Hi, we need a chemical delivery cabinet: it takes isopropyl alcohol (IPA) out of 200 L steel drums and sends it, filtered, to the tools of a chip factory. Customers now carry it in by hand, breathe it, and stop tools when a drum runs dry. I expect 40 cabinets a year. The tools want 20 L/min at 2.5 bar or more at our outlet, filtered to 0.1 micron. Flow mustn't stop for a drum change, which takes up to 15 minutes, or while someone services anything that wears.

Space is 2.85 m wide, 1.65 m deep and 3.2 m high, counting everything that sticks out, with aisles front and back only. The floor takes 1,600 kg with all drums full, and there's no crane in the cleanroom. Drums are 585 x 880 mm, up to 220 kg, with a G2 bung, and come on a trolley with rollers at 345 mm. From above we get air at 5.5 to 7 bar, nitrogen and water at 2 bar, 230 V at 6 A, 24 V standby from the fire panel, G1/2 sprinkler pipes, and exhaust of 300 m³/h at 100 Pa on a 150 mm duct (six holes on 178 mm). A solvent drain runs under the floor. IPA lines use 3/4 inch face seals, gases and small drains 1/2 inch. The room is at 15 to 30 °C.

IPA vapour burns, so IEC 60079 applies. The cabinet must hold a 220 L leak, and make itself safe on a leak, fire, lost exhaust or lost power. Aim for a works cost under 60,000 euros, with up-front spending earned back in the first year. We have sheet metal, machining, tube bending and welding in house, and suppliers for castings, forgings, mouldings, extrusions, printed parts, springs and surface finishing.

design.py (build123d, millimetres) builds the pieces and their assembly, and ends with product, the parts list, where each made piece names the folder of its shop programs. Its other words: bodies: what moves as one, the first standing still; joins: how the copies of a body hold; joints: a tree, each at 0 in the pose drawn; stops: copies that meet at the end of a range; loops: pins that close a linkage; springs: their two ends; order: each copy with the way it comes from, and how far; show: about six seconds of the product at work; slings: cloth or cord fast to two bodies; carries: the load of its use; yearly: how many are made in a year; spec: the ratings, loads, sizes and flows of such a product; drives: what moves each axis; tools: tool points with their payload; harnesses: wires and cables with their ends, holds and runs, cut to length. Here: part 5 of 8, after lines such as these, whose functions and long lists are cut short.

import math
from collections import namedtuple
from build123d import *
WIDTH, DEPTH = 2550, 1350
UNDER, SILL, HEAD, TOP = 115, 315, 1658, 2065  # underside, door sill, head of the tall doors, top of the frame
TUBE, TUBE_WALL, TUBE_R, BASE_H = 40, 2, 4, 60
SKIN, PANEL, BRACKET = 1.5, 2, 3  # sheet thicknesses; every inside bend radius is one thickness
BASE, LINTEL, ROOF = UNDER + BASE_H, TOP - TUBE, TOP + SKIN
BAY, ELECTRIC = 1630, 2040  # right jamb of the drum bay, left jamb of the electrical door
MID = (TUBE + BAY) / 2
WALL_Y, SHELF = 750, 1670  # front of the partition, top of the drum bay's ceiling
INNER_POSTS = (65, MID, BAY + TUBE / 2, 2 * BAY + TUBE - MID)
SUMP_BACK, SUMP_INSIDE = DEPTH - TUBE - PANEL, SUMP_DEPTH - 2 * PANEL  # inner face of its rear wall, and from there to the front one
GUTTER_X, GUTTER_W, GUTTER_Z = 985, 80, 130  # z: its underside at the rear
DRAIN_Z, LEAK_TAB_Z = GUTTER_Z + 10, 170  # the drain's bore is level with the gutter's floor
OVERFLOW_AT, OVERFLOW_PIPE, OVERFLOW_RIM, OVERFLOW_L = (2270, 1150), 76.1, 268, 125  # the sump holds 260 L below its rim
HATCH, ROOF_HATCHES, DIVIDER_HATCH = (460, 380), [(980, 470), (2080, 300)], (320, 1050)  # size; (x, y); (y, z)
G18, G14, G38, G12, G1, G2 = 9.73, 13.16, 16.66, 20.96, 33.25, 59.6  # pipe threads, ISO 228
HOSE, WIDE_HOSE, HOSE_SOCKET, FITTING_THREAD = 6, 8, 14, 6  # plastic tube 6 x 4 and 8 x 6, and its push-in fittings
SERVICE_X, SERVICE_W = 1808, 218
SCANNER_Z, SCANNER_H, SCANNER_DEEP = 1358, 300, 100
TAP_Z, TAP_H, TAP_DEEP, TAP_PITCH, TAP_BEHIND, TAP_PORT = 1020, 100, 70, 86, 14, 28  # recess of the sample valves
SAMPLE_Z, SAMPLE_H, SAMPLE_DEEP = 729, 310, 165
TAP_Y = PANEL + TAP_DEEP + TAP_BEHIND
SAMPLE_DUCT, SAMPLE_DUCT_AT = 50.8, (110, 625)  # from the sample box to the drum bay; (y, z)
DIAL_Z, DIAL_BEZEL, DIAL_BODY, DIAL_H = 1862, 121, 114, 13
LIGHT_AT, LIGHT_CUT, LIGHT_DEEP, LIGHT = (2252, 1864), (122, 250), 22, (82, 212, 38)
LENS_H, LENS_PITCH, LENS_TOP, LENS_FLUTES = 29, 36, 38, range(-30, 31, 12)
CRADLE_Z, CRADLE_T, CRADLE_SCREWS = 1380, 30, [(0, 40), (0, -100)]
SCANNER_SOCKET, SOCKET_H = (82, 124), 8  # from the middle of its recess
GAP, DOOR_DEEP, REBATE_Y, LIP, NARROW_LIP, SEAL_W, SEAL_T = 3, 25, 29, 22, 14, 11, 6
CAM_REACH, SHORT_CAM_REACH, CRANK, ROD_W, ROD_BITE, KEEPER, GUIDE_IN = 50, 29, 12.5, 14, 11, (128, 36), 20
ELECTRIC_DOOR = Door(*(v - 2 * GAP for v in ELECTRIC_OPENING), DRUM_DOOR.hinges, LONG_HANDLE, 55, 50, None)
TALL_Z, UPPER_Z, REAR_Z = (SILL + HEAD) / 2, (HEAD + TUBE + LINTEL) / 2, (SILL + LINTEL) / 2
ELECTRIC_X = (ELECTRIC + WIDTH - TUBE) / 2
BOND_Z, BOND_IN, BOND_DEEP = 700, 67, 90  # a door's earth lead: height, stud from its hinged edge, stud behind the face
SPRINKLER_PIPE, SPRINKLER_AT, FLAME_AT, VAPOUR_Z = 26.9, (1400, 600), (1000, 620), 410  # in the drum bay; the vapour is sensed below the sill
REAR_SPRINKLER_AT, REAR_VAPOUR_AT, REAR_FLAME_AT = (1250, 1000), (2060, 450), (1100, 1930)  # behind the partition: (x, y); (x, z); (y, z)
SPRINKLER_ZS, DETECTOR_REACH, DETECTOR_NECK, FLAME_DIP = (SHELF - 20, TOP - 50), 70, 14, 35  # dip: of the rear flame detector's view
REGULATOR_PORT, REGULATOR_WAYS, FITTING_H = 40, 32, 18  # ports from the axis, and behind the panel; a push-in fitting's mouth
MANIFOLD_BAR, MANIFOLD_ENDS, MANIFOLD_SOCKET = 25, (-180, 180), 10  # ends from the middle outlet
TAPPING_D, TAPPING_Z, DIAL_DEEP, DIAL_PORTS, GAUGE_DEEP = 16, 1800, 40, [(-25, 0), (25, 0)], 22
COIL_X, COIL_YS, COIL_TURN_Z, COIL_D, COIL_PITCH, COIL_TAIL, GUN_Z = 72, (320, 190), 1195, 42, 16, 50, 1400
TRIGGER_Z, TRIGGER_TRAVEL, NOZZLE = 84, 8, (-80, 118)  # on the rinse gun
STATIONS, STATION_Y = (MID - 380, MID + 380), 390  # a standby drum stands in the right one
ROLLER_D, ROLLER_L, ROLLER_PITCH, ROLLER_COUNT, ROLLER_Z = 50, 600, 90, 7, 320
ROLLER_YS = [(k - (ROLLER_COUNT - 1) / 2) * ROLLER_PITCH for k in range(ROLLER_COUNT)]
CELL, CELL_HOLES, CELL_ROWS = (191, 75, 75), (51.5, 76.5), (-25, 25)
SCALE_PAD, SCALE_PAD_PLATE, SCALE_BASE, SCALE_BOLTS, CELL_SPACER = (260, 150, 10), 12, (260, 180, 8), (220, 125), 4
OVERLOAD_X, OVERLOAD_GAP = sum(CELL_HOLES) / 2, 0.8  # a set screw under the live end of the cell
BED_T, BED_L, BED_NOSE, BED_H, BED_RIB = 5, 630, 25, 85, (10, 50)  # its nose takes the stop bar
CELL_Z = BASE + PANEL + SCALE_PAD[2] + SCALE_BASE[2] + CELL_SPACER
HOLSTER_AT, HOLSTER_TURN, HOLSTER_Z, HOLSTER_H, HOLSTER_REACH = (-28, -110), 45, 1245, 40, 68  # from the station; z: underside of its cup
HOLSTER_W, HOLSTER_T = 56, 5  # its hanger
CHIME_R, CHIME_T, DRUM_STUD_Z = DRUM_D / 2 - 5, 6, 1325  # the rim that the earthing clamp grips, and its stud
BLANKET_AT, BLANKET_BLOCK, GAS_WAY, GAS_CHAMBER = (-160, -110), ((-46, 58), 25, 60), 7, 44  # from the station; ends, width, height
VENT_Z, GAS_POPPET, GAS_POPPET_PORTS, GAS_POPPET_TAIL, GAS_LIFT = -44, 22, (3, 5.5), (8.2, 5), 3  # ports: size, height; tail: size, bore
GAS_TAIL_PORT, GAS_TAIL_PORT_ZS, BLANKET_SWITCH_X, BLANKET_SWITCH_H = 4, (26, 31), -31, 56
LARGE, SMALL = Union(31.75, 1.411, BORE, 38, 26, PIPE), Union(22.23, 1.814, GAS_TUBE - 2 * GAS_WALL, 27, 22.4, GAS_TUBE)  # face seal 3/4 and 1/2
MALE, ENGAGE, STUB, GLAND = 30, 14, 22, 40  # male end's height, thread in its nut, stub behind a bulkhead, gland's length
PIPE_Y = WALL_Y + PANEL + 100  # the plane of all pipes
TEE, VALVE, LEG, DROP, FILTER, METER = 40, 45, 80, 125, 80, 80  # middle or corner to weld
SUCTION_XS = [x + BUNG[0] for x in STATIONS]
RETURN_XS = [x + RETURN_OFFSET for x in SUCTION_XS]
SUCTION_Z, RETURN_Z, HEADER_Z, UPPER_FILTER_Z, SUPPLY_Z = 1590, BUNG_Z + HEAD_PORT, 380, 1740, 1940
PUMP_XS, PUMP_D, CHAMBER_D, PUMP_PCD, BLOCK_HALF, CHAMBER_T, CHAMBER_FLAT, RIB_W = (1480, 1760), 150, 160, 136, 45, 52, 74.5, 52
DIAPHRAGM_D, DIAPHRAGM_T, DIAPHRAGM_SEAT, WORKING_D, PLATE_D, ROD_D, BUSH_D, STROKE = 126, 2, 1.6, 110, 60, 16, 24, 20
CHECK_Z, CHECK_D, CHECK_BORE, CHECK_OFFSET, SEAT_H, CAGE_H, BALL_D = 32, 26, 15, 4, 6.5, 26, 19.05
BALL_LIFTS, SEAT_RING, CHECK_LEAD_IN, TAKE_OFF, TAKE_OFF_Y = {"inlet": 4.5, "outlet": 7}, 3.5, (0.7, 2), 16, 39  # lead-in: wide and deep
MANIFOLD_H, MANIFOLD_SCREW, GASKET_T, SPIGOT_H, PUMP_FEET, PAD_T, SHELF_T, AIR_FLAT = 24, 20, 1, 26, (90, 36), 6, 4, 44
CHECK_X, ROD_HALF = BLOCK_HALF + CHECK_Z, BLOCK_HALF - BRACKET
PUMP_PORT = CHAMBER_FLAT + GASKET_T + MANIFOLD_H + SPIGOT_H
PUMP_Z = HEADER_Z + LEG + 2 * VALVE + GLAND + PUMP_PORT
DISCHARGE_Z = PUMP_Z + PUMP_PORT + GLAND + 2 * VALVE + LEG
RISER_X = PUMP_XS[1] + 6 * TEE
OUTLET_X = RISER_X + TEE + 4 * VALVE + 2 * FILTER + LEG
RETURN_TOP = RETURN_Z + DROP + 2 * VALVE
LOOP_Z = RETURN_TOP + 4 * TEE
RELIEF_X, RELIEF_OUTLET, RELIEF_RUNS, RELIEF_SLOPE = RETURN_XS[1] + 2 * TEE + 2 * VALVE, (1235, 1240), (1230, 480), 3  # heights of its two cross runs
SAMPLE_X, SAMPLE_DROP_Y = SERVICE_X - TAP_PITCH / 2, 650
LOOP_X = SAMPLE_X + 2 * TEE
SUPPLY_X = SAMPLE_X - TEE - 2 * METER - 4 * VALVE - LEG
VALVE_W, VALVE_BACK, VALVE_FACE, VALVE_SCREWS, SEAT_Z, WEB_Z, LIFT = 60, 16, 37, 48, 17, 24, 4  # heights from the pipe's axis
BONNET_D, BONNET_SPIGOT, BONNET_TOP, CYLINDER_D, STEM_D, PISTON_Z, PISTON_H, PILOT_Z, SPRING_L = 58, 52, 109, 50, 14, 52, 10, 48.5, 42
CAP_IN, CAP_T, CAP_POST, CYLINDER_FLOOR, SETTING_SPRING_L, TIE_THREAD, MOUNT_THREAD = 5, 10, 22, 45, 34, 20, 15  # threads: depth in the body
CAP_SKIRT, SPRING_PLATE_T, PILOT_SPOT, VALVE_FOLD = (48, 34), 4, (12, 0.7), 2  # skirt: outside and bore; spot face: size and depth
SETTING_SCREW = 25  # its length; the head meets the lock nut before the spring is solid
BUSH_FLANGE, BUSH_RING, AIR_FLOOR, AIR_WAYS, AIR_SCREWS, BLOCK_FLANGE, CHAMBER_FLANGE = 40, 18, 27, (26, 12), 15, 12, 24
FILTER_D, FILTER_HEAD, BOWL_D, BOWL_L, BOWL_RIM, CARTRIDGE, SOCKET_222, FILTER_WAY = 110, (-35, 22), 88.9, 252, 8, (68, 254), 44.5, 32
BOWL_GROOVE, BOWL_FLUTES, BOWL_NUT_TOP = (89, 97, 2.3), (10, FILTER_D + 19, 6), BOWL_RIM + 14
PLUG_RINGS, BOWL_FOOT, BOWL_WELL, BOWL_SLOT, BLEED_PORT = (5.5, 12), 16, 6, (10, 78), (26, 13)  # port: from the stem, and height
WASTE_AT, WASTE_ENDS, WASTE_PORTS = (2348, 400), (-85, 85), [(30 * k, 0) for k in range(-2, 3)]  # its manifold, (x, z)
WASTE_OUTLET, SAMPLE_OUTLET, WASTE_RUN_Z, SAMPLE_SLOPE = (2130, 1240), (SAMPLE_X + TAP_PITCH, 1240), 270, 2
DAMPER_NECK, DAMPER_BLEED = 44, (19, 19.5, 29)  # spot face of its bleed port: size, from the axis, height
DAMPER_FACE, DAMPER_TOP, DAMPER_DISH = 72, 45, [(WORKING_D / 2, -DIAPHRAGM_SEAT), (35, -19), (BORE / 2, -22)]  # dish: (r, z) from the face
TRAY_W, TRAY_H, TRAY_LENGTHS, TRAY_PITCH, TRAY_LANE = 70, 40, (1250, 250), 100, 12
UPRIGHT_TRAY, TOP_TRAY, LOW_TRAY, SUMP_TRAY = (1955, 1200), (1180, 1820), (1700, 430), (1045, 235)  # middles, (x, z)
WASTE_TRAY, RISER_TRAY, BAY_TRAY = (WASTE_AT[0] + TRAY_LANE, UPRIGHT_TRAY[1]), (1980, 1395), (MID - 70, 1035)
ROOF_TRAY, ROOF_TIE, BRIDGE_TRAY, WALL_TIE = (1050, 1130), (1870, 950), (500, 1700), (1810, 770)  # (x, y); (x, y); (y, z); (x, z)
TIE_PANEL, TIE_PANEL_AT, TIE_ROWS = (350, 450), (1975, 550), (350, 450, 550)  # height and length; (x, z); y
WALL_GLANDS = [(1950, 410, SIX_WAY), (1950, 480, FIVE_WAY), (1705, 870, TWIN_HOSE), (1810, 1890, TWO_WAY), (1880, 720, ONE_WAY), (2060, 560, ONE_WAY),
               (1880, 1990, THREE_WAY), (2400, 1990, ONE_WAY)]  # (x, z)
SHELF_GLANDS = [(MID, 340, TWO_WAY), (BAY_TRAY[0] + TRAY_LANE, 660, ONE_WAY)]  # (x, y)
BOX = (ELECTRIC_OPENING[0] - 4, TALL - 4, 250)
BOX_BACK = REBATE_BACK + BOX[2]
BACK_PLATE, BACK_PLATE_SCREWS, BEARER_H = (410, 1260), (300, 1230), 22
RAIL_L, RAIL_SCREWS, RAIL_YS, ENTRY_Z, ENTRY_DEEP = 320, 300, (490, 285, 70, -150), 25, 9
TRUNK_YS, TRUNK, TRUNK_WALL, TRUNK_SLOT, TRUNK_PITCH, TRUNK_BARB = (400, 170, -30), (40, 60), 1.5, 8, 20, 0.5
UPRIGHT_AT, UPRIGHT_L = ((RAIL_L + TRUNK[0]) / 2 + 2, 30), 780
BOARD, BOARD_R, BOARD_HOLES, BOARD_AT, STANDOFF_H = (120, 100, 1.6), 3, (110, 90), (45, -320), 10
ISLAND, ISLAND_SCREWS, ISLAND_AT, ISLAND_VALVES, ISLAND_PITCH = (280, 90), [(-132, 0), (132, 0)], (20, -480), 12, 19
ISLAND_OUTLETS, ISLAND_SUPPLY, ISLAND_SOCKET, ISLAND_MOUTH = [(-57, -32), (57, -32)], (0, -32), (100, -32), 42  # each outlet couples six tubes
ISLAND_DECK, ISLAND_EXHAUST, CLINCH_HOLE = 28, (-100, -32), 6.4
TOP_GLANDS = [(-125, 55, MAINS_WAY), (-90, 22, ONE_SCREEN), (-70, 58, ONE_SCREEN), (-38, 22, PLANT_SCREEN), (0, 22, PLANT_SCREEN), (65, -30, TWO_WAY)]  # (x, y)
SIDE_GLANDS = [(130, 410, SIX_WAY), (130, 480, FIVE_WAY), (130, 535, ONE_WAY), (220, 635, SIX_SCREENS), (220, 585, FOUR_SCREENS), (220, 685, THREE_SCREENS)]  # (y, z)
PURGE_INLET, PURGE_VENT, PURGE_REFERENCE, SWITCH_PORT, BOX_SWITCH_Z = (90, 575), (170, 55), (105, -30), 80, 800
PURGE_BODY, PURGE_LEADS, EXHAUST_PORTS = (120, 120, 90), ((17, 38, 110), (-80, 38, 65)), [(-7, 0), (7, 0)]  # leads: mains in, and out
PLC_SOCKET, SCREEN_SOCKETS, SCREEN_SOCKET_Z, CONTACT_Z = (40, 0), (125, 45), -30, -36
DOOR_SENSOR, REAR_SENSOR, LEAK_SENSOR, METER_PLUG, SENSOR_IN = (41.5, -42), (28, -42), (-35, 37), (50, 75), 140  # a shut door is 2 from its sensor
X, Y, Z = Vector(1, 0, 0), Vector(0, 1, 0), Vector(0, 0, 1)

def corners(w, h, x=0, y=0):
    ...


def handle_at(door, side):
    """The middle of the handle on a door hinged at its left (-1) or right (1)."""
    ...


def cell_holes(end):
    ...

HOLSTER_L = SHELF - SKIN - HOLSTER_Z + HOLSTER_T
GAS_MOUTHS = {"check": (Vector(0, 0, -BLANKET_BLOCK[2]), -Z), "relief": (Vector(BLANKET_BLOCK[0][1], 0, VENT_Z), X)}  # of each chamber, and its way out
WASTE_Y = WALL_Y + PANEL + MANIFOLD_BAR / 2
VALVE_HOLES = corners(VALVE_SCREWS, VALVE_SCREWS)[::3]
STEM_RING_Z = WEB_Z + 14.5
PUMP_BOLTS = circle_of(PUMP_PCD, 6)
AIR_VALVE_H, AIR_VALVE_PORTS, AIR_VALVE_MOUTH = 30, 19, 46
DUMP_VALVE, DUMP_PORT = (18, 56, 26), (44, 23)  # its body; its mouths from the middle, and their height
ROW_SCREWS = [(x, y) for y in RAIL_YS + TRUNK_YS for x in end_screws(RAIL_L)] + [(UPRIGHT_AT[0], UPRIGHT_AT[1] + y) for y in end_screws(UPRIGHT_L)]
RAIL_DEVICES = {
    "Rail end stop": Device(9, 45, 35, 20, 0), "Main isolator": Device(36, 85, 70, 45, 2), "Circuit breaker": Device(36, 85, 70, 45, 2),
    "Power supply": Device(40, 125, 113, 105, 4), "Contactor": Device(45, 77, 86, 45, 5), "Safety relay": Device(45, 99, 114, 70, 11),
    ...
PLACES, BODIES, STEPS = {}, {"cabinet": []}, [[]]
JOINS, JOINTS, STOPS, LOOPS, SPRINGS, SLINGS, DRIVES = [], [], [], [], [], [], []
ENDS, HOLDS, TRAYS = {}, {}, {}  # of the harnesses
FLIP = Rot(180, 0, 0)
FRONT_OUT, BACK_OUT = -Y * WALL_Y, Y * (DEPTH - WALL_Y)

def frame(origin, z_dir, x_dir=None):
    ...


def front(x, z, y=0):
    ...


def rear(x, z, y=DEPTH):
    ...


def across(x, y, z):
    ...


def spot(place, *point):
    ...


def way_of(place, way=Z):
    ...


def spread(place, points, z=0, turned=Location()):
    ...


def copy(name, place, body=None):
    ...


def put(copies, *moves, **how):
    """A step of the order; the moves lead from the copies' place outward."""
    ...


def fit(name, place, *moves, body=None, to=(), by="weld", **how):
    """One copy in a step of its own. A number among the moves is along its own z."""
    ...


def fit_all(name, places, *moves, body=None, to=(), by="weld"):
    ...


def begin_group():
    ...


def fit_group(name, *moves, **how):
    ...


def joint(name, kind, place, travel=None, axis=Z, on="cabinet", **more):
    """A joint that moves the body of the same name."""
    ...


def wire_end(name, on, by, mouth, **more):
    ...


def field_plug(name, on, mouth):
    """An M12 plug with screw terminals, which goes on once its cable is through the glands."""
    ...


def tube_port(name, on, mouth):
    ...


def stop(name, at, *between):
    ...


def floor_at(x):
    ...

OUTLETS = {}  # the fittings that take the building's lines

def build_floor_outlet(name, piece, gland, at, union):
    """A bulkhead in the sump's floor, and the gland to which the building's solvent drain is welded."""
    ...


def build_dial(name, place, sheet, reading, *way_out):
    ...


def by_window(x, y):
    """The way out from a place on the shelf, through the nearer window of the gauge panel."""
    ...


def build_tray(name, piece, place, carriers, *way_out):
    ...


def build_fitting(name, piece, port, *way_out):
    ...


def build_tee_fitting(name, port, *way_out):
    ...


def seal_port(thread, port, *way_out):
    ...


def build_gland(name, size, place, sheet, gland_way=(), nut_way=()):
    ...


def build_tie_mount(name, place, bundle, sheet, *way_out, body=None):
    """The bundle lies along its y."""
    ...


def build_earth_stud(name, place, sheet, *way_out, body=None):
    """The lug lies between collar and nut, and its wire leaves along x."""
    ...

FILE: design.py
def build_service_column():
    fit("Sample line", Pos(SAMPLE_X, SAMPLE_DROP_Y, TAP_Z), -Y * 900)
    build_tray("bridge", "Short tube tray", Pos(BAY + TRAY_LENGTHS[1] / 2, *BRIDGE_TRAY) * Rot(0, 0, -90), ["Divider-1"], X * 100, FRONT_OUT)
    begin_group()
    panel = fit("Service panel", front(0, 0), to=["Bay post-1", "Jamb post-1", "Column top rail-1", "Electrical header-1"])
    for name, at, deep in (("Scanner recess", (SERVICE_X, SCANNER_Z), SCANNER_DEEP), ("Valve recess", (SERVICE_X, TAP_Z), TAP_DEEP),
                           ("Sample box", (SERVICE_X, SAMPLE_Z), SAMPLE_DEEP), ("Light recess", LIGHT_AT, LIGHT_DEEP)):
        fit(name, rear(*at, PANEL + deep), 220, to=[panel])
    for z, *drain in ((-SAMPLE_H / 2 - SKIN, "Sample drain-1"), (SAMPLE_H / 2,)):
        fit("Sample box end", Pos(SERVICE_X, 0, SAMPLE_Z + z), Y * 220, to=[panel, "Sample box-1", *drain])
    taps = [front(SERVICE_X + s * TAP_PITCH / 2, TAP_Z, PANEL + TAP_DEEP) for s in (-1, 1)]
    begin_group()
    cock = fit("Sample cock", taps[0], to=["Sample line-1"], by="crimp")
    link = fit("Sample link", across(SAMPLE_X + TAP_PORT - 10, TAP_Y, TAP_Z), 20, to=[cock], by="crimp")
    throttle = fit("Sample throttle", taps[1], X * 20, to=[link], by="crimp")
    fit_group("sample valves", Y * 150)
    fit_all("Panel nut M16", [p * Pos(0, 0, SKIN) for p in taps], 90)
    fit("Sample spout", Pos(SAMPLE_X + TAP_PITCH, TAP_Y, TAP_Z - TAP_PORT + 10) * FLIP, 150, -Y * 120, to=[throttle], by="crimp")
    for place, valve, handle, name in zip(taps, (cock, throttle), ("Sample cock lever", "Sample throttle knob"), ("sample cock", "sample throttle")):
        fit("Valve tag", place * Pos(0, 0, 6.5), 90, to=[valve], by="tie")
        joint(name, "hinge", place, [0, 90], holds_by=[valve, fit(handle, place, 110, body=name)])
    fit_group("service column", -Y * 250)
    fit("Sample duct", across(BAY - SKIN, *SAMPLE_DUCT_AT), -100, FRONT_OUT, to=["Divider-1", "Sample box-1"])


def build_column_instruments():
    """They go in from the front once the panel is welded; what holds them from behind is reached through the second roof hatch."""
    def to_hatch(place):
        return 210, X * (ROOF_HATCHES[1][0] - HATCH[0] / 4 - place.position.X), Z * (ROOF + 150 - place.position.Z)

    back = PANEL + SCANNER_DEEP - SKIN
    cradle = front(SERVICE_X, CRADLE_Z, back)
    fit("Scanner cradle", cradle, 120)
    fit_all("Button screw M4x6", spread(cradle, CRADLE_SCREWS, -SKIN, FLIP), *to_hatch(cradle))
    socket = front(SERVICE_X + SCANNER_SOCKET[0], SCANNER_Z + SCANNER_SOCKET[1], back)
    wire_end("scanner socket", fit("Scanner socket", socket, 120), "lead", socket * Pos(0, 0, -12) * FLIP)
    fit("Panel nut M12", socket * Pos(0, 0, -SKIN) * FLIP, *to_hatch(socket))
    light = front(*LIGHT_AT, PANEL + LIGHT_DEEP - SKIN)
    lenses = [copy(f"{colour} lens", light * Pos(0, LENS_TOP - k * LENS_PITCH)) for k, colour in enumerate(("Red", "Amber", "Green"))]
    put([copy("Signal light", light), *lenses], -Y * 60)
    wire_end("signal light", "Signal light-1", "lead", light * FLIP)
    fit_all("Button screw M4x6", spread(light, [(0, s * 0.4 * LIGHT[1]) for s in (-1, 1)], -SKIN, FLIP), *to_hatch(light))
    dial = front(SERVICE_X, DIAL_Z)
    build_dial("Exhaust dial", dial, PANEL, 0, *to_hatch(dial))
    for side, port in zip(("low", "high"), spread(dial, DIAL_PORTS, -DIAL_DEEP - FITTING_H, FLIP * Rot(0, 0, 90))):
        build_tee_fitting(f"dial {side}", port, *to_hatch(port))


PLATE = front(ELECTRIC_X, TALL_Z, BOX_BACK - SKIN - BEARER_H - PANEL)
COMMANDS, COILS = ([f"{letter}{k + 1}" for k in range(ISLAND_VALVES)] for letter in "VY")
BOARD_NETS = {"J1": ["SAFE24V", "0V"], "J2": [*COMMANDS, "AIR"], "J3": [*COILS, "COMMON", "AIR", "0V"]}
FIELD_NETS = {"scanner socket": "FIELD24V 0V TX RX", "signal light": "RED AMBER GREEN 0V",
              "trip terminals": "FIELD24V VAPOUR NO_GAS FLAME NO_FIRE VAPOUR_R NO_GAS_R FLAME_R NO_FIRE_R", "signal conduit": "FIELD24V 0V DEMAND READY ALARM"}
DETECTORS = ("vapour detector", "flame detector", "rear vapour detector", "rear flame detector")
RAIL_ROWS = (  # tag, piece, and the nets that run from its upper and its lower terminals into the ducts
    [("Q1", "Main isolator", "", ""),
     ("XE1", "Earth terminal strip", "", ""),
     ("X1", "Terminal strip", "", " ".join(FIELD_NETS.values())),
     ("B1", "Pressure switch", "", "FIELD24V EXHAUST DRAUGHT"),
     ("B2", "Pressure switch", "", "FIELD24V PURGE"),
     ("F2", "Electronic breaker", "", "+24V 0V FIELD24V STOP24V PLC24V EX24V")],
    [("XE2", "Earth terminal strip", "", ""),
     ("F1", "Circuit breaker", "", ""),
     ("G1", "Power supply", "- - +24V 0V", ""),
     ("X2", "Distribution block", *2 * ["FIELD24V " * 5 + "STOP24V " * 3 + "PLC24V " * 4]),
     ("X3", "Distribution block", "0V " * 12, "0V " * 12),
     ("K1", "Contactor", "COIL STOP24V - - FEEDBACK", "0V SAFE24V - - REARM"),
     ("K2", "Safety relay", "- STOP24V STOP24V STOP24V COIL FEEDBACK NO_GAS NO_FIRE NO_GAS_R NO_FIRE_R DRAUGHT", "- 0V ARMED RESET S11 S12 S21 S22 DRY")],
    [("A1", "PLC", "- - PLC24V 0V TX RX FLAME DEMAND EXHAUST PURGE ARMED FLAME_R", "- - DOOR_E DOOR_A DOOR_B DOOR_C DOOR_L DOOR_R LEAK AIR " + " ".join(COMMANDS)),
     ("A2", "Digital module", "PLC24V 0V RED AMBER GREEN BUZZER READY ALARM", "BLANKET_A BLANKET_B"),
     ("A3", "Analogue module", "- - PLC24V 0V VAPOUR", "- - P_SUPPLY FLOW P_PUMP"),
     ("A4", "Analogue module", "- - PLC24V 0V VAPOUR_R", "- - WEIGHT_A WEIGHT_B"),
     ("XE3", "Earth terminal strip", "- 0V", "")],
    [("U1", "Safety barrier", "EX24V EX0V DOOR_E DOOR_A", ""),
     ("U2", "Safety barrier", "EX24V EX0V DOOR_B DOOR_C", ""),
     ("U3", "Safety barrier", "EX24V EX0V DOOR_L DOOR_R", ""),
     ("U4", "Loop barrier", "EX24V EX0V P_SUPPLY FLOW", ""),
     ("U5", "Safety barrier", "EX24V EX0V LEAK DRY", ""),
     ("U6", "Loop barrier", "EX24V EX0V P_PUMP", ""),
     ("U7", "Weighing module", "EX24V EX0V WEIGHT_A", ""),
     ("U8", "Weighing module", "EX24V EX0V WEIGHT_B", ""),
     ("U9", "Safety barrier", "EX24V EX0V BLANKET_A BLANKET_B", ""),
     ("W1", "Rail partition", "", ""),
     ("X4", "Distribution block", "EX24V " * 12, ""),
     ("X5", "Distribution block", "0V" + " EX0V" * 11, "")])
SUPPLY_BLOCKS = {"FIELD24V": "X2", "STOP24V": "X2", "PLC24V": "X2", "0V": "X3", "EX24V": "X4", "EX0V": "X5"}  # X2 is bridged in three groups
MODULES = {}  # tag: copy, sizes, middle on the back plate


def box_wall(side, y, z):
    """On the inside of the box's left (-1) or right (1) wall, with x downward."""
    return frame((ELECTRIC_X + side * (BOX[0] / 2 - SKIN), y, z), -X * side, -Z)


def build_electrical_box():
    floor, top = (Pos(ELECTRIC_X, BOX_BACK - BOX[2] / 2, TALL_Z + z) for z in (-BOX[1] / 2, BOX[1] / 2 - SKIN))
    for k, (x, z, size) in enumerate(WALL_GLANDS, 1):
        build_gland(f"wall {k}", size, front(x, z, WALL_Y), PANEL, (FRONT_OUT,), (BACK_OUT,))
    begin_group()
    shell = fit("Electrical box", rear(ELECTRIC_X, TALL_Z, BOX_BACK))
    fit_all("Plate bearer", spread(PLATE, [(0, s * BACK_PLATE_SCREWS[1] / 2) for s in (-1, 1)], -PANEL, Rot(0, 0, 90)), 270, to=[shell])
    caps = [fit(name, place, -Y * 270, to=[shell]) for name, place in (("Electrical box end", floor), ("Gland plate", top))]
    begin_group()
    ring_at = front(ELECTRIC_X, TALL_Z, REBATE_Y)
    made = fit("Electrical rebate", ring_at, to=[shell, *caps, "Jamb post-1", "Front right post-1"])
    keepers = ring_at * Pos(handle_at(ELECTRIC_DOOR, 1)[0] - CRANK, 0)
    for turned in (0, 180):
        fit("Short rod keeper", keepers * Rot(0, 0, turned) * Pos(0, (BOX[1] - KEEPER[1]) / 2 - PANEL, -2 * BRACKET) * FLIP, 20, to=[made])
    fit_group("electrical rebate", -Y * 50)
    fit_group("electrical box", -Y * 320)
    build_back_plate()
    above, below, aside, outside = (Z * 100, FRONT_OUT), (-Z * 50, FRONT_OUT), (115, FRONT_OUT), Pos(0, 0, -SKIN) * FLIP
    for k, (x, y, size) in enumerate(TOP_GLANDS, 1):
        build_gland(f"entry {k}", size, top * Pos(x, y, SKIN), SKIN, above, below)
    place = top * Pos(*PURGE_VENT, SKIN)
    controller = fit("Purge controller", place, 15, *above)
    wire_end("purge mains in", controller, "screw", place * frame(PURGE_LEADS[0], Z, X), pitch=4)  # the terminals behind its gland aren't drawn
    wire_end("purge mains out", controller, "lead", place * frame(PURGE_LEADS[1], -X))
    fit("Panel nut M32", top * Pos(*PURGE_VENT) * FLIP, 15, *below)
    reference = top * Pos(*PURGE_REFERENCE) * FLIP
    build_fitting("purge reference", "Purge inlet", reference, 15, *below)
    fit("Panel nut M16", reference * outside, 15, *above)
    for k, (y, z, size) in enumerate(SIDE_GLANDS, 1):
        build_gland(f"box {k}", size, box_wall(-1, y, z) * outside, SKIN, aside, aside)
    inlet = box_wall(-1, *PURGE_INLET)
    build_fitting("purge inlet", "Purge inlet", inlet * outside, *aside)
    fit("Panel nut M16", inlet, *aside)
    x, z = TIE_PANEL_AT
    fit("Tie panel", frame((x, WALL_Y - TIE_PANEL[1] / 2, z), -X, Z), -Y * 50, 100, FRONT_OUT, to=["Right partition-1"])
    build_tie_mount("wall tie", front(*WALL_TIE, WALL_Y) * Rot(0, 0, -90), 18, "Right partition-1", FRONT_OUT)
    build_door_switch("box switch", frame(box_wall(-1, TUBE + 5, BOX_SWITCH_Z).position, -Y, Z), shell)
    build_earth_stud("main earth", box_wall(-1, 215, 1560), shell, FRONT_OUT)
    build_door_bond("electrical door", box_wall(1, BOND_DEEP, BOND_Z), shell, FRONT_OUT)
    for k, z in enumerate((1380, 1200, 1020), 1):
        build_tie_mount(f"side {k}", box_wall(1, 130, z) * Rot(0, 0, 90), 11, shell, FRONT_OUT)
    for k, place in enumerate(PLACES["Wire duct"], 1):
        fit("Duct cover", place, 320, to=[f"Wire duct-{k}"], by="snap")
    fit("Upright duct cover", PLACES["Upright wire duct"][0], 320, to=["Upright wire duct-1"], by="snap")


def build_back_plate():
    begin_group()
    sheet = fit("Back plate", PLATE)
    fit_all("Board standoff", spread(PLATE, corners(*BOARD_HOLES, *BOARD_AT), -PANEL), -20, to=[sheet], by="press")
    fit_all("Clinch nut", spread(PLATE * Pos(*ISLAND_AT), ISLAND_SCREWS, -PANEL, FLIP), 20, to=[sheet], by="press")
    rails = fit_all("Mounting rail", spread(PLATE, [(0, y) for y in RAIL_YS]), 30)
    fit_all("Wire duct", spread(PLATE, [(0, y) for y in TRUNK_YS]), 30)
    fit("Upright wire duct", PLATE * Pos(*UPRIGHT_AT) * Rot(0, 0, 90), 80)
    fit_all("Button screw M4x6", spread(PLATE, ROW_SCREWS, 1), 80)
    end_stop = ("", "Rail end stop")
    for rail, y, row in zip(rails, RAIL_YS, RAIL_ROWS):
        row = (end_stop, *row, end_stop)
        x = sum(RAIL_DEVICES[name].w for _, name, *_ in row) - RAIL_L / 2
        for tag, name, *_ in reversed(row):
            device = RAIL_DEVICES[name]
            at = (x - device.w / 2, y)
            MODULES[tag] = fit(name, PLATE * Pos(*at), -X * RAIL_L, to=[rail] * (not tag), by="clamp"), device, at
            x -= device.w
    for tag, name, port in zip(("B1", "B1", "B2"), ("exhaust switch low", "exhaust switch high", "purge switch"), (*EXHAUST_PORTS, EXHAUST_PORTS[0])):
        tube_port(name, MODULES[tag][0], PLATE * Pos(*MODULES[tag][2]) * Pos(*port, SWITCH_PORT))
    plc, device, at = MODULES["A1"]
    wire_end("PLC network", plc, "RJ45", PLATE * Pos(*at) * Pos(*PLC_SOCKET, device.deep + 7.5))
    board = PLATE * Pos(*BOARD_AT, STANDOFF_H - PANEL)
    made = fit("Interface board", board, 130)
    ENDS.update({ref: {"board": made, "ref": ref} for ref in ("J1", "J2", "J3")})
    fit_all("Board screw", spread(board, corners(*BOARD_HOLES), BOARD[2]), 130)
    place = PLATE * Pos(*ISLAND_AT)
    island = fit("Pilot valve island", place, 130)
    for k, mouth in enumerate(spread(place, [*ISLAND_OUTLETS, ISLAND_SUPPLY], ISLAND_MOUTH), 1):
        tube_port(f"island {k}", island, mouth)
    wire_end("island socket", island, "D-sub 15", place * Pos(*ISLAND_SOCKET, ISLAND_MOUTH))
    fit("Silencer", place * Pos(*ISLAND_EXHAUST, ISLAND_DECK), 130)
    fit_all("Cap screw M5x16", spread(place, ISLAND_SCREWS, 7), 130)
    fit_group("back plate", -Y * 320)
    fit_all("Back plate screw", spread(PLATE, corners(*BACK_PLATE_SCREWS)), 320)


BONDS = {}  # door: the nut that holds its earth lead to the cabinet


def build_door_bond(door, place, sheet, *way_out):
    BONDS[door] = build_earth_stud(f"{door} bond", place, sheet, *way_out)


def build_door_switch(name, tab, sheet, piece="Door switch"):
    place = tab * Pos(0, -50)
    begin_group()
    fit("Sensor tab", tab, to=[sheet])
    field_plug(name, fit(piece, place, 60), place * Pos(0, 0, DOOR_SENSOR[1]) * FLIP)
    fit("Sensor nut", place * Pos(0, 0, -BRACKET) * FLIP, 50)
    fit_group(name, way_of(tab, Y) * -50, way_of(tab) * 100)


def inline(x, z, flow):
    return frame((x, PIPE_Y, z), Y, flow)


def build_pump(x, name):
    pump = across(x, PIPE_Y, PUMP_Z)
    seat = Pos(x, PIPE_Y, PUMP_Z - PUMP_PORT + SPIGOT_H - PAD_T)
    fit("Pump shelf", seat * Pos(0, 0, -SHELF_T) * FLIP, BACK_OUT, to=[partition_at(x)])
    fit("Pump pad", seat, BACK_OUT)
    begin_group()
    centre = fit("Pump block", pump)
    sides, bushes = {1: pump, -1: pump * Rot(0, 180, 0)}, {}
    for s, side in sides.items():
        bushes[s] = fit("Pump bush", side, 50, to=[centre], by="press")
        fit("Rod O-ring", side * Pos(0, 0, BUSH_RING), 40)
    shaft = fit("Pump rod", pump, 100, body=name)
    for s, side in sides.items():
        face = side * Pos(0, 0, BLOCK_HALF)
        inner = fit("Inner diaphragm plate", side * Pos(0, 0, ROD_HALF), 20, body=name)
        web = fit("Pump diaphragm", face, 20)
        fit("Outer diaphragm plate", face * Pos(0, 0, DIAPHRAGM_T), 30, body=name)
        SLINGS.append([web, "cabinet", name])
        stop(name, -s * STROKE / 2, inner, bushes[s])
        chamber = fit("Pump chamber", face, 30)
        fit_all("Chamber screw", spread(face, PUMP_BOLTS, CHAMBER_FLANGE), 70)
        for port, y, out in (("inlet", -CHAMBER_FLAT, -Z), ("outlet", CHAMBER_FLAT - CAGE_H, Z)):
            ring_at, check = Pos(spot(face, 0, y, CHECK_Z)), f"{name} {'right' if s > 0 else 'left'} {port} ball"
            ball_at = ring_at * Pos(0, 0, SEAT_H + math.sqrt(BALL_D ** 2 - CHECK_BORE ** 2) / 2)
            pair = [copy("Check seat", ring_at), copy("Check ball", ball_at, check)]
            if port == "inlet":
                put(pair[1:], out * 50)
            begin_group()
            put(pair[:1])
            fit("Seat O-ring", ring_at * Pos(0, 0, SEAT_RING), -10)
            fit_group(f"{check} seat", out * 50)
            if port == "outlet":
                put(pair[1:], out * 50)
            JOINS.append([pair[0], chamber, "press"])
            joint(check, "slide", ball_at, [0, BALL_LIFTS[port]], holds_by="load")
            stop(check, 0, *pair)
    for s, port in ((-1, "inlet"), (1, "outlet")):
        flat = frame((x, PIPE_Y, PUMP_Z + s * CHAMBER_FLAT), Z * s, X)
        bar = flat * Pos(0, 0, GASKET_T)
        fit_all("Manifold gasket", spread(flat, [(-CHECK_X, 0), (CHECK_X, 0)]), 20)
        begin_group()
        manifold = fit("Pump manifold", bar)
        fit("Manifold plug", bar * Pos(BLOCK_HALF + CHAMBER_T, 0, MANIFOLD_H / 2) * Rot(0, 90, 0), 20, to=[manifold])
        fit("Pump spigot", bar * Pos(0, 0, MANIFOLD_H), 20, to=[manifold])
        fit_group(f"{name} {port} manifold", Z * s * 20)
        fit_all("Manifold screw", spread(bar, corners(2 * CHECK_X, 2 * MANIFOLD_SCREW), MANIFOLD_H), 70)
    valve = rear(x, PUMP_Z, PIPE_Y + AIR_FLAT)
    air_valve = fit("Pump air valve", valve, 50)
    tube_port(name, air_valve, valve * Pos(-AIR_VALVE_PORTS, 0, AIR_VALVE_MOUTH))
    fit_all("Manifold screw", spread(valve, [(0, -AIR_SCREWS), (0, AIR_SCREWS)], AIR_VALVE_H), 60)
    fit("Silencer", valve * Pos(AIR_VALVE_PORTS, 0, AIR_VALVE_H), 40)
    dump = fit("Pump dump valve", valve * Pos(0, 0, AIR_VALVE_H), 40)
    for s, port in ((1, "supply"), (-1, "dump")):
        tube_port(f"{name} {port}", dump, valve * frame((0, s * DUMP_PORT[0], AIR_VALVE_H + DUMP_PORT[1]), Y * s))
    fit_group(name, BACK_OUT)
    fit_all("Cap screw M6x20", spread(seat, corners(*PUMP_FEET), -SHELF_T, FLIP), 30, BACK_OUT)
    joint(name, "slide", pump, [-STROKE / 2, STROKE / 2])
    area = math.pi / 16 * (WORKING_D + PLATE_D) ** 2
    DRIVES.append({"joint": name, "by": [centre, shaft], "rated": round(0.55 * area), "peak": round(0.7 * area), "speed": 90, "brake": False})
    return [fit("Union gland", frame((x, PIPE_Y, PUMP_Z + s * PUMP_PORT), Z * s, X), 25, BACK_OUT) for s in (-1, 1)]


def partition_at(x):
    return "Left partition-1" if x < MID else "Middle partition-1" if x < INNER_POSTS[2] else "Right partition-1"


VALVES, HAND_VALVES = {}, {}  # name: place, body
SET_VALVES = {"back-pressure valve": "Loop", "relief valve": "Setting"}  # their springs


def build_valve_body(name, x, z, flow, *welded):
    place = inline(x, z, flow)
    begin_group()
    fit("Valve bracket", place * Pos(0, 0, -VALVE_BACK) * Rot(0, 0, 90), to=[partition_at(x)])
    VALVES[name] = place, fit("Valve body", place, 30, to=welded)
    fit_all("Cap screw M5x16", spread(place, VALVE_HOLES, -VALVE_BACK - BRACKET, FLIP), 100)
    fit_group(f"{name} body", BACK_OUT)
    return VALVES[name][1]


def build_valve_top(name):
    """Air under the piston lifts the plug and a spring shuts it. In the two set valves the liquid
    lifts the plug against a set spring; their piston is only a guide, and has no O-rings to drag."""
    place, body = VALVES[name]
    by_air = name not in SET_VALVES
    top = place * Pos(0, 0, PISTON_Z + PISTON_H)
    begin_group()
    piston = fit("Valve piston", place, body=name)
    if by_air:
        fit("Stem O-ring", place * Pos(0, 0, STEM_RING_Z), -20, body=name)
        fit("Piston O-ring", top * Pos(0, 0, -PISTON_H / 2), 20, body=name)
    bonnet = fit("Valve bonnet", place, -100)
    web = fit("Valve diaphragm", place * Pos(0, 0, WEB_Z - 0.1), -20)
    plug = fit("Valve plug", place, -20, body=name)
    spring = fit(f"{SET_VALVES.get(name, 'Valve')} spring", top, 60)
    if by_air:
        end, port = fit("Valve cap", place, 60), place * frame((0, BONNET_D / 2 - PILOT_SPOT[1], PILOT_Z), Y, X)
        if name.startswith("pump"):
            build_tee_fitting(name, port, 20)  # its pilot also holds the pump's dump valve open
        else:
            build_fitting(name, "Pilot fitting", port, 20)
        area = math.pi / 4 * (CYLINDER_D ** 2 - STEM_D ** 2)
        DRIVES.append({"joint": name, "by": [bonnet, piston], "rated": round(0.55 * area), "peak": round(0.7 * area), "speed": 20, "brake": False})
    else:
        fit("Spring plate", top * Pos(0, 0, SETTING_SPRING_L), 50)
        end = fit("Setting cap", place, 60)
        fit("Setting lock nut", place * Pos(0, 0, BONNET_TOP + CAP_T), 20)
        fit("Setting screw", top * Pos(0, 0, SETTING_SPRING_L + SPRING_PLATE_T + SETTING_SCREW), 40)
    fit_group(f"{name} top", BACK_OUT)
    fit_all("Valve screw", spread(place, VALVE_HOLES, BONNET_TOP + CAP_T), BACK_OUT)
    joint(name, "slide", place, [0, LIFT], **({} if by_air else {"holds_by": "load"}))
    stop(name, 0, plug, body)
    stop(name, LIFT, piston, end)
    SLINGS.append([web, "cabinet", name])
    SPRINGS.append({"copy": spring, "from": [name, top.position], "to": ["cabinet", spot(top, 0, 0, SPRING_L if by_air else SETTING_SPRING_L)]})


def build_hand_valve(name, place, *welded):
    HAND_VALVES[name] = place, fit("Hand valve", place, BACK_OUT, to=welded)
    return HAND_VALVES[name][1]

def build_piping():
    """All joints are orbital butt welds, made before the valves get their plugs and diaphragms."""
    def bend(name, x, z, first, second, *welded):
        return fit(name, frame((x, PIPE_Y, z), first.cross(second), first), BACK_OUT, to=welded)

    def run(name, x, z, way, *welded):
        return fit(name, frame((x, PIPE_Y, z), way), BACK_OUT, to=welded)

    def branch(x, z, through, side, *welded, name="Weld tee"):
        return fit(name, frame((x, PIPE_Y, z), side, through), BACK_OUT, to=welded)

    def drum_line(name, x, z, way):
        wall = fit("Liquid bulkhead", front(x, z, WALL_Y), WALL_Y + 50, to=[partition_at(x)])
        return build_valve_body(name, x, z + way.Z * (DROP + VALVE), -Z, bend("Wall bend", x, z, -Y, way, wall))

    def filter_train(side, x, z, feed):
        inlet = build_valve_body(f"filter {side} valve", x + VALVE, z, X, feed)
        FILTERS[side] = Pos(x + 2 * VALVE + FILTER, PIPE_Y, z)
        begin_group()
        head = fit("Filter head", FILTERS[side])
        ends = [fit("Pipe nipple", FILTERS[side] * frame((s * (FILTER - LEG + TEE), 0, 0), X * s), 30, to=[head]) for s in (-1, 1)]
        fit_group(f"filter head {side}", BACK_OUT)
        JOINS.append([ends[0], inlet, "weld"])
        return build_hand_valve(f"filter {side} outlet valve", inline(x + 3 * VALVE + 2 * FILTER, z, X), ends[1])

    (a, b), (pump_a, pump_b), (back_a, back_b) = SUCTION_XS, PUMP_XS, RETURN_XS
    drums = [drum_line(f"drum {side} valve", x, SUCTION_Z, -Z) for side, x in zip("AB", SUCTION_XS)]
    last = branch(b, HEADER_Z, X, Z, bend("Long suction pipe", a, HEADER_Z, X, Z, drums[0]), run("Short suction pipe", b, HEADER_Z + TEE, Z, drums[1]))
    last = branch(pump_a, HEADER_Z, X, Z, run("Suction header", b + TEE, HEADER_Z, X, last))
    feeds, outlets = [run("Pipe nipple", pump_a, HEADER_Z + TEE, Z, last), bend("Pump bend", pump_b, HEADER_Z, -X, Z, last)], []
    for side, x, feed in zip("AB", PUMP_XS, feeds):
        low, high = build_pump(x, f"pump {side}")
        build_valve_body(f"pump {side} valve", x, HEADER_Z + LEG + VALVE, Z, feed, low)
        outlets.append(build_hand_valve(f"pump {side} outlet valve", inline(x, DISCHARGE_Z - LEG - VALVE, Z), high))
    z = DISCHARGE_Z
    last = branch(pump_b, z, X, -Z, bend("Pump bend", pump_a, z, X, -Z, outlets[0]), run("Pipe nipple", pump_b, z - LEG, Z, outlets[1]))
    last = branch(pump_b + 2 * TEE, z, X, Z, last)
    fit("Damper housing", PULSE_DAMPER, BACK_OUT, to=[last])
    last = branch(RISER_X, z, X, Z, branch(*TRANSMITTERS[0], X, Y, last, name="Instrument tee"))
    lower = filter_train("A", RISER_X + TEE, z, last)
    upper = filter_train("B", RISER_X + LEG, UPPER_FILTER_Z, bend("Filter bend", RISER_X, UPPER_FILTER_Z, X, -Z, last))
    last = branch(OUTLET_X, UPPER_FILTER_Z, Z, -X, upper, bend("Filter bend", OUTLET_X, z, -X, Z, lower))
    z = SUPPLY_Z
    last = branch(*TRANSMITTERS[1], X, Y, bend("Supply pipe", OUTLET_X, z, -X, -Z, last), name="Instrument tee")
    loop = branch(LOOP_X, z, X, -Z, last)
    last = branch(SAMPLE_X, z, X, -Y, loop, "Sample line-1", name="Sample tee")
    last = fit("Flow meter", inline(SAMPLE_X - TEE - METER, z, -X), BACK_OUT, to=[last])
    last = build_valve_body("supply valve", SUPPLY_X + LEG + 3 * VALVE, z, -X, last)
    last = build_hand_valve("supply stop valve", inline(SUPPLY_X + LEG + VALVE, z, -X), last)
    last = fit("Outlet bend", front(SUPPLY_X, z, PIPE_Y), Y * 100, -Z * 50, BACK_OUT, to=[last])
    OUTLETS["supply"] = fit("Liquid bulkhead", Pos(SUPPLY_X, PIPE_Y, ROOF), 40, to=["Roof-1", last])
    fit("Union gland", Pos(SUPPLY_X, PIPE_Y, ROOF + MALE), 40)  # the building's line is welded to it
    guard = branch(RELIEF_X, LOOP_Z, X, -Z, bend("Loop pipe", LOOP_X, LOOP_Z, -X, Z, loop))
    split = branch(back_b, LOOP_Z, X, -Z, build_valve_body("back-pressure valve", back_b + TEE + VALVE, LOOP_Z, -X, guard))
    returns = [drum_line(f"return {side} valve", x, RETURN_Z, Z) for side, x in zip("AB", RETURN_XS)]
    run("Return riser", back_b, RETURN_TOP, Z, split, returns[1])
    bend("Return pipe", back_a, LOOP_Z, X, -Z, split, returns[0])
    last = build_valve_body("relief valve", RELIEF_X, LOOP_Z - LEG - VALVE, -Z, run("Pipe nipple", RELIEF_X, LOOP_Z - LEG, Z, guard))
    outlet = build_floor_outlet("relief", "Liquid bulkhead", "Union gland", RELIEF_OUTLET, LARGE)
    fit("Relief pipe", Pos(RELIEF_OUTLET[0], 0, 0), Y * 55, Z * 130, BACK_OUT, to=[last, outlet])


def build_trays():
    for name, piece, (x, z), turned in (("up", "Tube tray", UPRIGHT_TRAY, 0), ("top", "Tube tray", TOP_TRAY, -90), ("low", "Short tube tray", LOW_TRAY, -90),
                                        ("waste", "Tube tray", WASTE_TRAY, 0)):
        build_tray(name, piece, rear(x, z, WALL_Y + PANEL + TRAY_H) * Rot(0, 0, turned), [partition_at(x)], BACK_OUT)
    build_tray("roof", "Tube tray", Pos(*ROOF_TRAY, TOP - TRAY_H) * FLIP * Rot(0, 0, -90), ["Roof-1"], 50, BACK_OUT)
    build_tie_mount("roof tie", Pos(*ROOF_TIE, TOP) * FLIP, 13, "Roof-1", BACK_OUT)


HANGERS = [("Long suction pipe-1", SUCTION_XS[0], 850, Z), ("Long suction pipe-1", 650, HEADER_Z, X), ("Short suction pipe-1", SUCTION_XS[1], 850, Z),
           ("Filter bend-2", OUTLET_X, 1130, Z), ("Supply pipe-1", OUTLET_X, 1840, Z), ("Return pipe-1", 1000, LOOP_Z, X),
           ("Relief pipe-1", RELIEF_OUTLET[0], 1000, Z)]  # pipe, x, z, its run


def build_hung_piping():
    hangers = [fit("Pipe hanger", inline(x, z, run), BACK_OUT, to=[partition_at(x)]) for _, x, z, run in HANGERS]
    build_piping()
    for hanger, (pipe, *at) in zip(hangers, HANGERS):
        fit("Pipe hanger cap", inline(*at), BACK_OUT)
        JOINS.append([hanger, pipe, "clamp"])


def build_waste_line():
    """Falls through the sump's floor to the building's solvent drain."""
    place = Pos(WASTE_AT[0], WASTE_Y, WASTE_AT[1]) * Rot(0, 0, 180)
    outlet = build_floor_outlet("waste", "Gas bulkhead", "Gas union gland", WASTE_OUTLET, SMALL)
    begin_group()
    manifold = fit("Waste manifold", place, to=["Right partition-1"])
    fit("Waste pipe", Pos(WASTE_OUTLET[0], 0, 0), -X * 20, to=[manifold, outlet])
    fit("Blanking plug", place * frame((WASTE_ENDS[0], 0, 0), -X), 20)
    for k, port in enumerate(spread(place, WASTE_PORTS, MANIFOLD_BAR / 2), 1):
        build_fitting(f"waste {k}", "Air fitting", port, 20)
    fit_group("waste line", Y * 45, Z * 130, BACK_OUT)


def build_drain():
    """From the deep end of the gutter through the base, then along the rear plinth to a valve that stands shut. The overflow has no valve."""
    corner = Vector(GUTTER_X, SUMP_BACK + PIPE_Y - WALL_Y - STUB, DRAIN_Z)
    pipe = fit("Wall bend", frame(corner, Z, -Y), BACK_OUT, to=["Sump wall-2", "Rear plinth-1"])
    place = frame(corner + X * (DROP + VALVE), Y, -X)
    pair = put([copy("Hand valve", place), copy("Hand valve lever", place, "sump drain valve")], BACK_OUT)
    JOINS.append([pair[0], pipe, "weld"])
    joint("sump drain valve", "hinge", place, [0, 90], -Z, holds_by=pair)
    outlet = frame(place.position + X * (VALVE + STUB), X, Z)
    OUTLETS["drain"] = fit("Liquid bulkhead", outlet, BACK_OUT, to=pair[:1])
    fit("Union gland", outlet * Pos(0, 0, MALE), 30, BACK_OUT)  # the building's solvent drain is welded to it
    fit("Overflow ferrule", Pos(*OVERFLOW_AT, OVERFLOW_RIM), -100, to=[floor_at(OVERFLOW_AT[0])])


FILTERS = {}
PULSE_DAMPER = Pos(PUMP_XS[1] + 2 * TEE, PIPE_Y, DISCHARGE_Z + TEE)
TRANSMITTERS = ((RISER_X - 2 * TEE, DISCHARGE_Z), (LOOP_X + 2 * TEE, SUPPLY_Z))


def build_bleed_valve(name, place):
    seal_port(G18, place, BACK_OUT)
    pair = put([copy("Bleed valve", place), copy("Bleed valve knob", place, name)], way_of(place) * 20, BACK_OUT)
    joint(name, "hinge", place, [0, 90], holds_by=pair)
    tube_port(name, pair[0], place * frame((0, *BLEED_PORT), Y))


def build_process_internals():
    for name in VALVES:
        build_valve_top(name)
    for name, (place, body) in HAND_VALVES.items():
        lever = fit("Hand valve lever", place * Rot(0, 0, -90), BACK_OUT, body=name)
        joint(name, "hinge", place, [0, 90], -Z, holds_by=[body, lever])
    for name, (x, z) in zip(("pump pressure", "supply pressure"), TRANSMITTERS):
        place = seal_port(G14, rear(x, z, PIPE_Y + 28), BACK_OUT)
        field_plug(name, fit("Pressure transmitter", place, BACK_OUT), place * Pos(0, 0, 70))
    field_plug("flow meter", "Flow meter-1", PLACES["Flow meter"][0] * frame((-METER_PLUG[0], 0, METER_PLUG[1]), -X))
    face = PULSE_DAMPER * Pos(0, 0, DAMPER_FACE)
    build_bleed_valve("header bleed", PULSE_DAMPER * frame((0, *DAMPER_BLEED[1:]), Y, Z))
    fit("Damper diaphragm", face, 30, BACK_OUT)
    fit("Damper dome", face, 10, BACK_OUT)
    fit_all("Cap screw M6x20", spread(face, PUMP_BOLTS, 10), 70, BACK_OUT)
    fit("Charging valve", seal_port(G18, face * Pos(0, 0, DAMPER_TOP), BACK_OUT), 20, BACK_OUT)
    for k, (side, head) in enumerate(FILTERS.items(), 1):
        under = head * Pos(0, 0, FILTER_HEAD[0])
        rim, bottom = under * Pos(0, 0, -BOWL_RIM), under * Pos(0, 0, -BOWL_RIM - BOWL_L)
        build_bleed_valve(f"filter {side} vent", head * Pos(-FILTER_WAY, 0, FILTER_HEAD[1]) * Rot(0, 0, -90))
        fit("Bowl O-ring", under * Pos(0, 0, 1.15), -20, BACK_OUT)
        begin_group()
        cartridge = fit("Filter cartridge", under)
        for z in PLUG_RINGS:
            fit("Cartridge O-ring", under * Pos(0, 0, z), 30, to=[cartridge, f"Filter head-{k}"], by="press")
        fit_group(f"filter cartridge {side}", -Z * 30, BACK_OUT)
        begin_group()
        tube = fit("Bowl tube", bottom)
        fit("Bowl rim", rim, 20, to=[tube])
        fit("Bowl bottom", bottom, -20, to=[tube])
        fit("Bowl nut", rim, -BOWL_L - 50)
        fit_group(f"filter bowl {side}", -Z * (BOWL_L + BOWL_NUT_TOP + 6), BACK_OUT)
        build_bleed_valve(f"filter {side} drain", bottom * Pos(0, 0, -BOWL_FOOT) * FLIP * Rot(0, 0, -90))


def build_detector(name, piece, root, wall, *way_out):
    place = root * Pos(0, -DETECTOR_REACH) * Rot(0, 180, 0)
    fit("Detector bracket", root, way_of(root, Y) * -60, *way_out, to=[wall])
    wire_end(name, fit(piece, place, -18, *way_out), "screw" if piece == "Vapour detector" else "lead", place * Pos(0, 0, DETECTOR_NECK), pitch=2.5)
    fit("Panel nut M20", place * Pos(0, 0, BRACKET), 20, *way_out)


def build_rear_guards():
    """The process compartment has its own sprinkler and detectors; the vapour, which is heavier than air, is sensed just over the sump."""
    fit("Sprinkler", Pos(*REAR_SPRINKLER_AT, SPRINKLER_ZS[1]), -30, BACK_OUT)
    x, z = REAR_VAPOUR_AT
    build_detector("rear vapour detector", "Vapour detector", frame((x, WALL_Y + PANEL, z), -Z, X), partition_at(x), BACK_OUT)
    build_detector("rear flame detector", "Aimed flame detector", frame((WIDTH - PANEL, *REAR_FLAME_AT), -Z, Y), "Side panel-2", BACK_OUT)


def build_blanket_valves(side, place):
    body = fit("Blanket block", place, -30, FRONT_OUT, to=["Shelf-1"])
    from_deck, switch = by_window(place.position.X, place.position.Y), place * Pos(BLANKET_SWITCH_X, 0)
    build_fitting(f"block {side} in", "Blanket fitting", place, *from_deck)
    field_plug(f"blanket switch {side}", fit("Blanket switch", switch, *from_deck), switch * Pos(0, 0, BLANKET_SWITCH_H))
    for kind, (mouth, out) in GAS_MOUTHS.items():
        name, port, way_out = f"blanket {side} {kind} valve", place * frame(mouth, out), (60, FRONT_OUT)
        seat = port * Pos(0, 0, -GAS_CHAMBER)
        poppet = fit("Gas poppet", seat, *way_out, body=name)
        spring = fit(f"{kind.capitalize()} spring", seat * Pos(0, 0, GAS_POPPET), *way_out)
        if kind == "check":
            build_fitting(f"block {side} out", "Blanket fitting", port, *way_out)
        else:
            fit("Silencer", port, *way_out)
        joint(name, "slide", seat, [0, GAS_LIFT], holds_by="load")
        stop(name, 0, poppet, body)
        SPRINGS.append({"copy": spring, "from": [name, spot(seat, 0, 0, GAS_POPPET)], "to": ["cabinet", spot(port, 0, 0, -FITTING_THREAD)]})


def build_bay_fittings():
    ceiling = SHELF - SKIN
    fit("Sprinkler", Pos(*SPRINKLER_AT, SPRINKLER_ZS[0]), -60, FRONT_OUT)
    wire_end("flame detector", fit("Flame detector", Pos(*FLAME_AT, ceiling), -60, FRONT_OUT), "lead", Pos(*FLAME_AT, ceiling + DETECTOR_NECK))
    fit("Panel nut M20", Pos(*FLAME_AT, SHELF), 100, -Y * 100, 450)  # by the roof hatch
    build_detector("vapour detector", "Vapour detector", frame((MID, WALL_Y - TUBE, VAPOUR_Z), -Z, -X), "Middle inner post-1", -Y * 100, Z * 100, FRONT_OUT)
    build_tray("bay", "Tube tray", front(*BAY_TRAY, WALL_Y - TRAY_H), ["Left partition-1"], 100, -Z * 50, FRONT_OUT)
    for k, (x, y, size) in enumerate(SHELF_GLANDS, 1):
        to_hatch = Vector(ROOF_HATCHES[0]) - Vector(x, y)
        build_gland(f"shelf {k}", size, Pos(x, y, ceiling) * FLIP, SKIN, (60, FRONT_OUT), (100, to_hatch, 450))
    for side, x in zip("AB", STATIONS):
        build_blanket_valves(side, Pos(x, STATION_Y, ceiling) * Pos(*BLANKET_AT))
        build_earth_stud(f"earth {side}", frame((x - CHIME_R, WALL_Y, DRUM_STUD_Z), -Y, -Z), partition_at(x), FRONT_OUT)
    hook = fit("Gun hook", Pos(COIL_X, COIL_YS[1], GUN_Z + 105), X * 100, FRONT_OUT, to=["Side panel-1"])
    water = Pos(COIL_X, COIL_YS[0], ceiling)
    put([copy("Hose bulkhead", water), copy("Coiled hose", Pos(COIL_X, sum(COIL_YS) / 2, COIL_TURN_Z))], -Z * 70, X * 100, FRONT_OUT)
    fit("Panel nut M20", water * Pos(0, 0, SKIN), *by_window(COIL_X, COIL_YS[0]))
    tube_port("rinse hose", "Hose bulkhead-1", water * Pos(0, 0, 14))
    trigger = front(COIL_X, GUN_Z + TRIGGER_Z, COIL_YS[1])
    gun, _ = put([copy("Rinse gun", Pos(COIL_X, COIL_YS[1], GUN_Z)), copy("Rinse gun trigger", trigger, "rinse trigger")], X * 100, FRONT_OUT)
    JOINS.append([gun, hook, "rests"])
    joint("rinse trigger", "slide", trigger, [0, TRIGGER_TRAVEL], -Z)
    for s, hand, x, wall in ((-1, "left", PANEL, "Side panel-1"), (1, "right", BAY - SKIN, "Divider-1")):
        build_door_bond(f"{hand} drum door", frame((x, BOND_DEEP, BOND_Z), -X * s, -Z), wall, FRONT_OUT)
        build_door_switch(f"{hand} switch", front(MID + s * SENSOR_IN, ceiling, TUBE + 5), "Shelf-1")


def build_holster(side, x):
    place = Pos(x, STATION_Y, HOLSTER_Z) * Pos(*HOLSTER_AT) * Rot(0, 0, HOLSTER_TURN)
    begin_group()
    hanger = fit("Holster hanger", place * frame((HOLSTER_REACH, 0, HOLSTER_L / 2 - HOLSTER_T), X, Z), to=["Shelf-1"])
    fit("Holster cup", place, 20, to=[hanger])
    fit_group(f"holster {side}", -Z * 40, FRONT_OUT)


def build_scale(side, x):
    floor, cell = Pos(x, STATION_Y, BASE + PANEL), Pos(x, STATION_Y, CELL_Z)
    base = floor * Pos(0, 0, SCALE_PAD[2])
    fit("Scale pad", floor * Rot(0, 0, 180 * (x > GUTTER_X)), 200, FRONT_OUT, to=[floor_at(x)])
    begin_group()
    fit("Scale base", base)
    fit("Cell spacer", cell * Pos(0, 0, -CELL_SPACER) * Rot(0, 0, 180), 20)
    wire_end(f"load cell {side}", fit("Load cell", cell, 20), "lead", cell * frame((-CELL_HOLES[1], CELL[1] / 2, CELL[2] / 2), Y))
    fit_all("Load cell bolt", spread(base, cell_holes(-1), 0, FLIP), 40)
    fit("Overload stop, thread lock", cell * Pos(OVERLOAD_X, 0, -OVERLOAD_GAP - 12) * FLIP, 40)
    fit_group(f"scale {side}", Z * 200, FRONT_OUT)
    fit_all("Hexagon bolt M8x16", spread(base, corners(*SCALE_BOLTS), SCALE_BASE[2]), 200, FRONT_OUT)
    fit("Cell spacer", cell * Pos(0, 0, CELL[2]), 100, FRONT_OUT)


def build_roller(side, x, y, *way_out):
    name, axle = f"roller {side}{ROLLER_YS.index(y) + 1}", across(x, STATION_Y + y, ROLLER_Z)
    put([copy("Roller shaft", axle), copy("Roller", axle, name)], Z * 120, *way_out)
    for end in (axle, axle * FLIP):
        fit("Hexagon bolt M8x16", end * Pos(0, 0, ROLLER_L / 2 + BED_T), 30, *way_out)
    joint(name, "hinge", axle)
